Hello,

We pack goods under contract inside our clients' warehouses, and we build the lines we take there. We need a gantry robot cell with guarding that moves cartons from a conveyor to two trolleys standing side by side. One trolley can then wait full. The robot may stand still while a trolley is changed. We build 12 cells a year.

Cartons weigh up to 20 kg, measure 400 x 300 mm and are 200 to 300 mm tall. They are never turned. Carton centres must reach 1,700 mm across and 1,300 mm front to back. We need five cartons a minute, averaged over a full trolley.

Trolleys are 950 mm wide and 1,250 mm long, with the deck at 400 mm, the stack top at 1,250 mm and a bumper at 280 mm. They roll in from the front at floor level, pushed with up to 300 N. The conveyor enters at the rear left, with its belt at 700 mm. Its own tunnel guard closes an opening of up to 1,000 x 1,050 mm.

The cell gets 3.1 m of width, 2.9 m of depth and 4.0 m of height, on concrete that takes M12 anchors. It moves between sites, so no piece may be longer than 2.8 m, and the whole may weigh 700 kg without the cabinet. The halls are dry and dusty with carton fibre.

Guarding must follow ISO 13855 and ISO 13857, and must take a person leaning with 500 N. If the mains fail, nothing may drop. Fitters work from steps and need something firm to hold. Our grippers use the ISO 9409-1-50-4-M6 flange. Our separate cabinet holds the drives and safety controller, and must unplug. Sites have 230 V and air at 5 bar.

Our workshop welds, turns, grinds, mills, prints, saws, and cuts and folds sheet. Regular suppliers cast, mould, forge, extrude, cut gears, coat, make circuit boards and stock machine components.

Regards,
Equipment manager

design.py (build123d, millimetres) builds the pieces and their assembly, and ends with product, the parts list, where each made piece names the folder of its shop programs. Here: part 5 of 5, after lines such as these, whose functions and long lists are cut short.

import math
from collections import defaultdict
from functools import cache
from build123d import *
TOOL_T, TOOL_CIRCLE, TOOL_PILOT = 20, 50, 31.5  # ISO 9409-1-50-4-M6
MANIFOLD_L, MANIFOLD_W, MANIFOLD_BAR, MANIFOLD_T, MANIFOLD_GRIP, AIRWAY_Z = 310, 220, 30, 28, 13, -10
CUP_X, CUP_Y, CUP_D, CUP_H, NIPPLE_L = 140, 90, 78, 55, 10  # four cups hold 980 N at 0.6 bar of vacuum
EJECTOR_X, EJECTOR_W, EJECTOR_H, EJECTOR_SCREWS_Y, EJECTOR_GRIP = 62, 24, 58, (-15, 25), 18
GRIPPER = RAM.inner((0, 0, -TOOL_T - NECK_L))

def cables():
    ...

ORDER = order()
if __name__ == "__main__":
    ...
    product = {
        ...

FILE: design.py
        # Supply, all from the cabinet; each cable has its own keyed, screened socket under the connection box:
        #   230 V PWM from four servo drives: X left, X right and Y 2.8 A (8.4 A at most), Z 4.4 A (13.2 A at most), each on its own
        #     10 mm screened chain cable (4 x 0.75 mm2 with earth, and a brake pair) and a six-pin M23 socket that bears 28 A.
        #   24 V 0.4 A from each drive's safe brake output to its motor's brake, on the pair in the power cable.
        #   5 V 0.2 A from each drive to its safety encoder, on the 6 mm feedback cable and an eight-pin X-coded M12 socket.
        #   24 V 0.5 A from the cabinet's supply, by the twelve-pin trunk through the sensor board's fuse: six limit switches (4 mm leads,
        #     to the drives' limit inputs) and the ejector (5 mm five-core cable: two PLC outputs for suction and blow-off, one input).
        #   24 V 0.5 A from the safety controller: four curtain bars and the station (5 mm cables, two channels each, five eight-pin sockets).
        #     The stop button or either curtain, wherever the ram is, stops all axes: the drives brake Y at peak force, X and Z at 9 m/s2 (SS1), then the brakes
        #     close and the torque goes off. Neither curtain is ever muted. The stop is latched until the reset button of that bay is
        #     pressed from outside, where the whole cell is in view. If the mains fail, the brakes stop the axes by themselves.
        #     With 30 ms to react, X stands after 0.17 s, Y after 0.18 s and Z after 0.15 s: 360 mm by ISO 13855 for a 14 mm curtain.
        #     While gripper or load are within 400 mm of the curtains, the drives watch a safe speed of 200 mm/s (SLS: 0.052 s, 104 mm);
        #     a safe position limit (SLP) keeps both 120 mm behind them, and the drives watch the ramp down to each end of a stroke.
        #   Air at 5 bar from the bulkhead fitting to the ejector, in the 6 mm hose. Without power the ejector goes on sucking;
        #     the blow-off valve feeds the cups behind the non-return valve and lets the load go.
        #   Earth from the motor sockets, whose earth pins are bonded to their shells, to the box's stud and on to the frame;
        #     bridge and head by the earth core of their servos' cables.
        #   Isolator, breakers and each servo's overload trip are in the cabinet
        "cables": cables(),
        "order": ORDER,
        "show": [
            {"move": {"X": 80, "Y": -660, "Z": 0}, "seconds": 1}, {"move": {"Z": -600}, "seconds": 1}, {"move": {"Z": 0}, "seconds": 1},
            {"move": {"X": -900, "Y": 660}, "seconds": 1.5}, {"move": {"Z": -900}, "seconds": 1.3}, {"move": {"Z": 0}, "seconds": 1.3},
            {"move": {"X": 0, "Y": 0}, "seconds": 1.2},
        ],
        "spec": {"grams": 620000,
                 "volts": 230, "watts": 1950, "mates": [["Tool plate-1", f"PCD {TOOL_CIRCLE}"]],
                 "flows": [{"of": "air", "bar": 0.7, "in": tuple(GRIPPER.at((-CUP_X, -CUP_Y, -MANIFOLD_T - 10))), "out": tuple(GRIPPER.at((EJECTOR_X, 0, 5))), "bore": 3}]},
    }
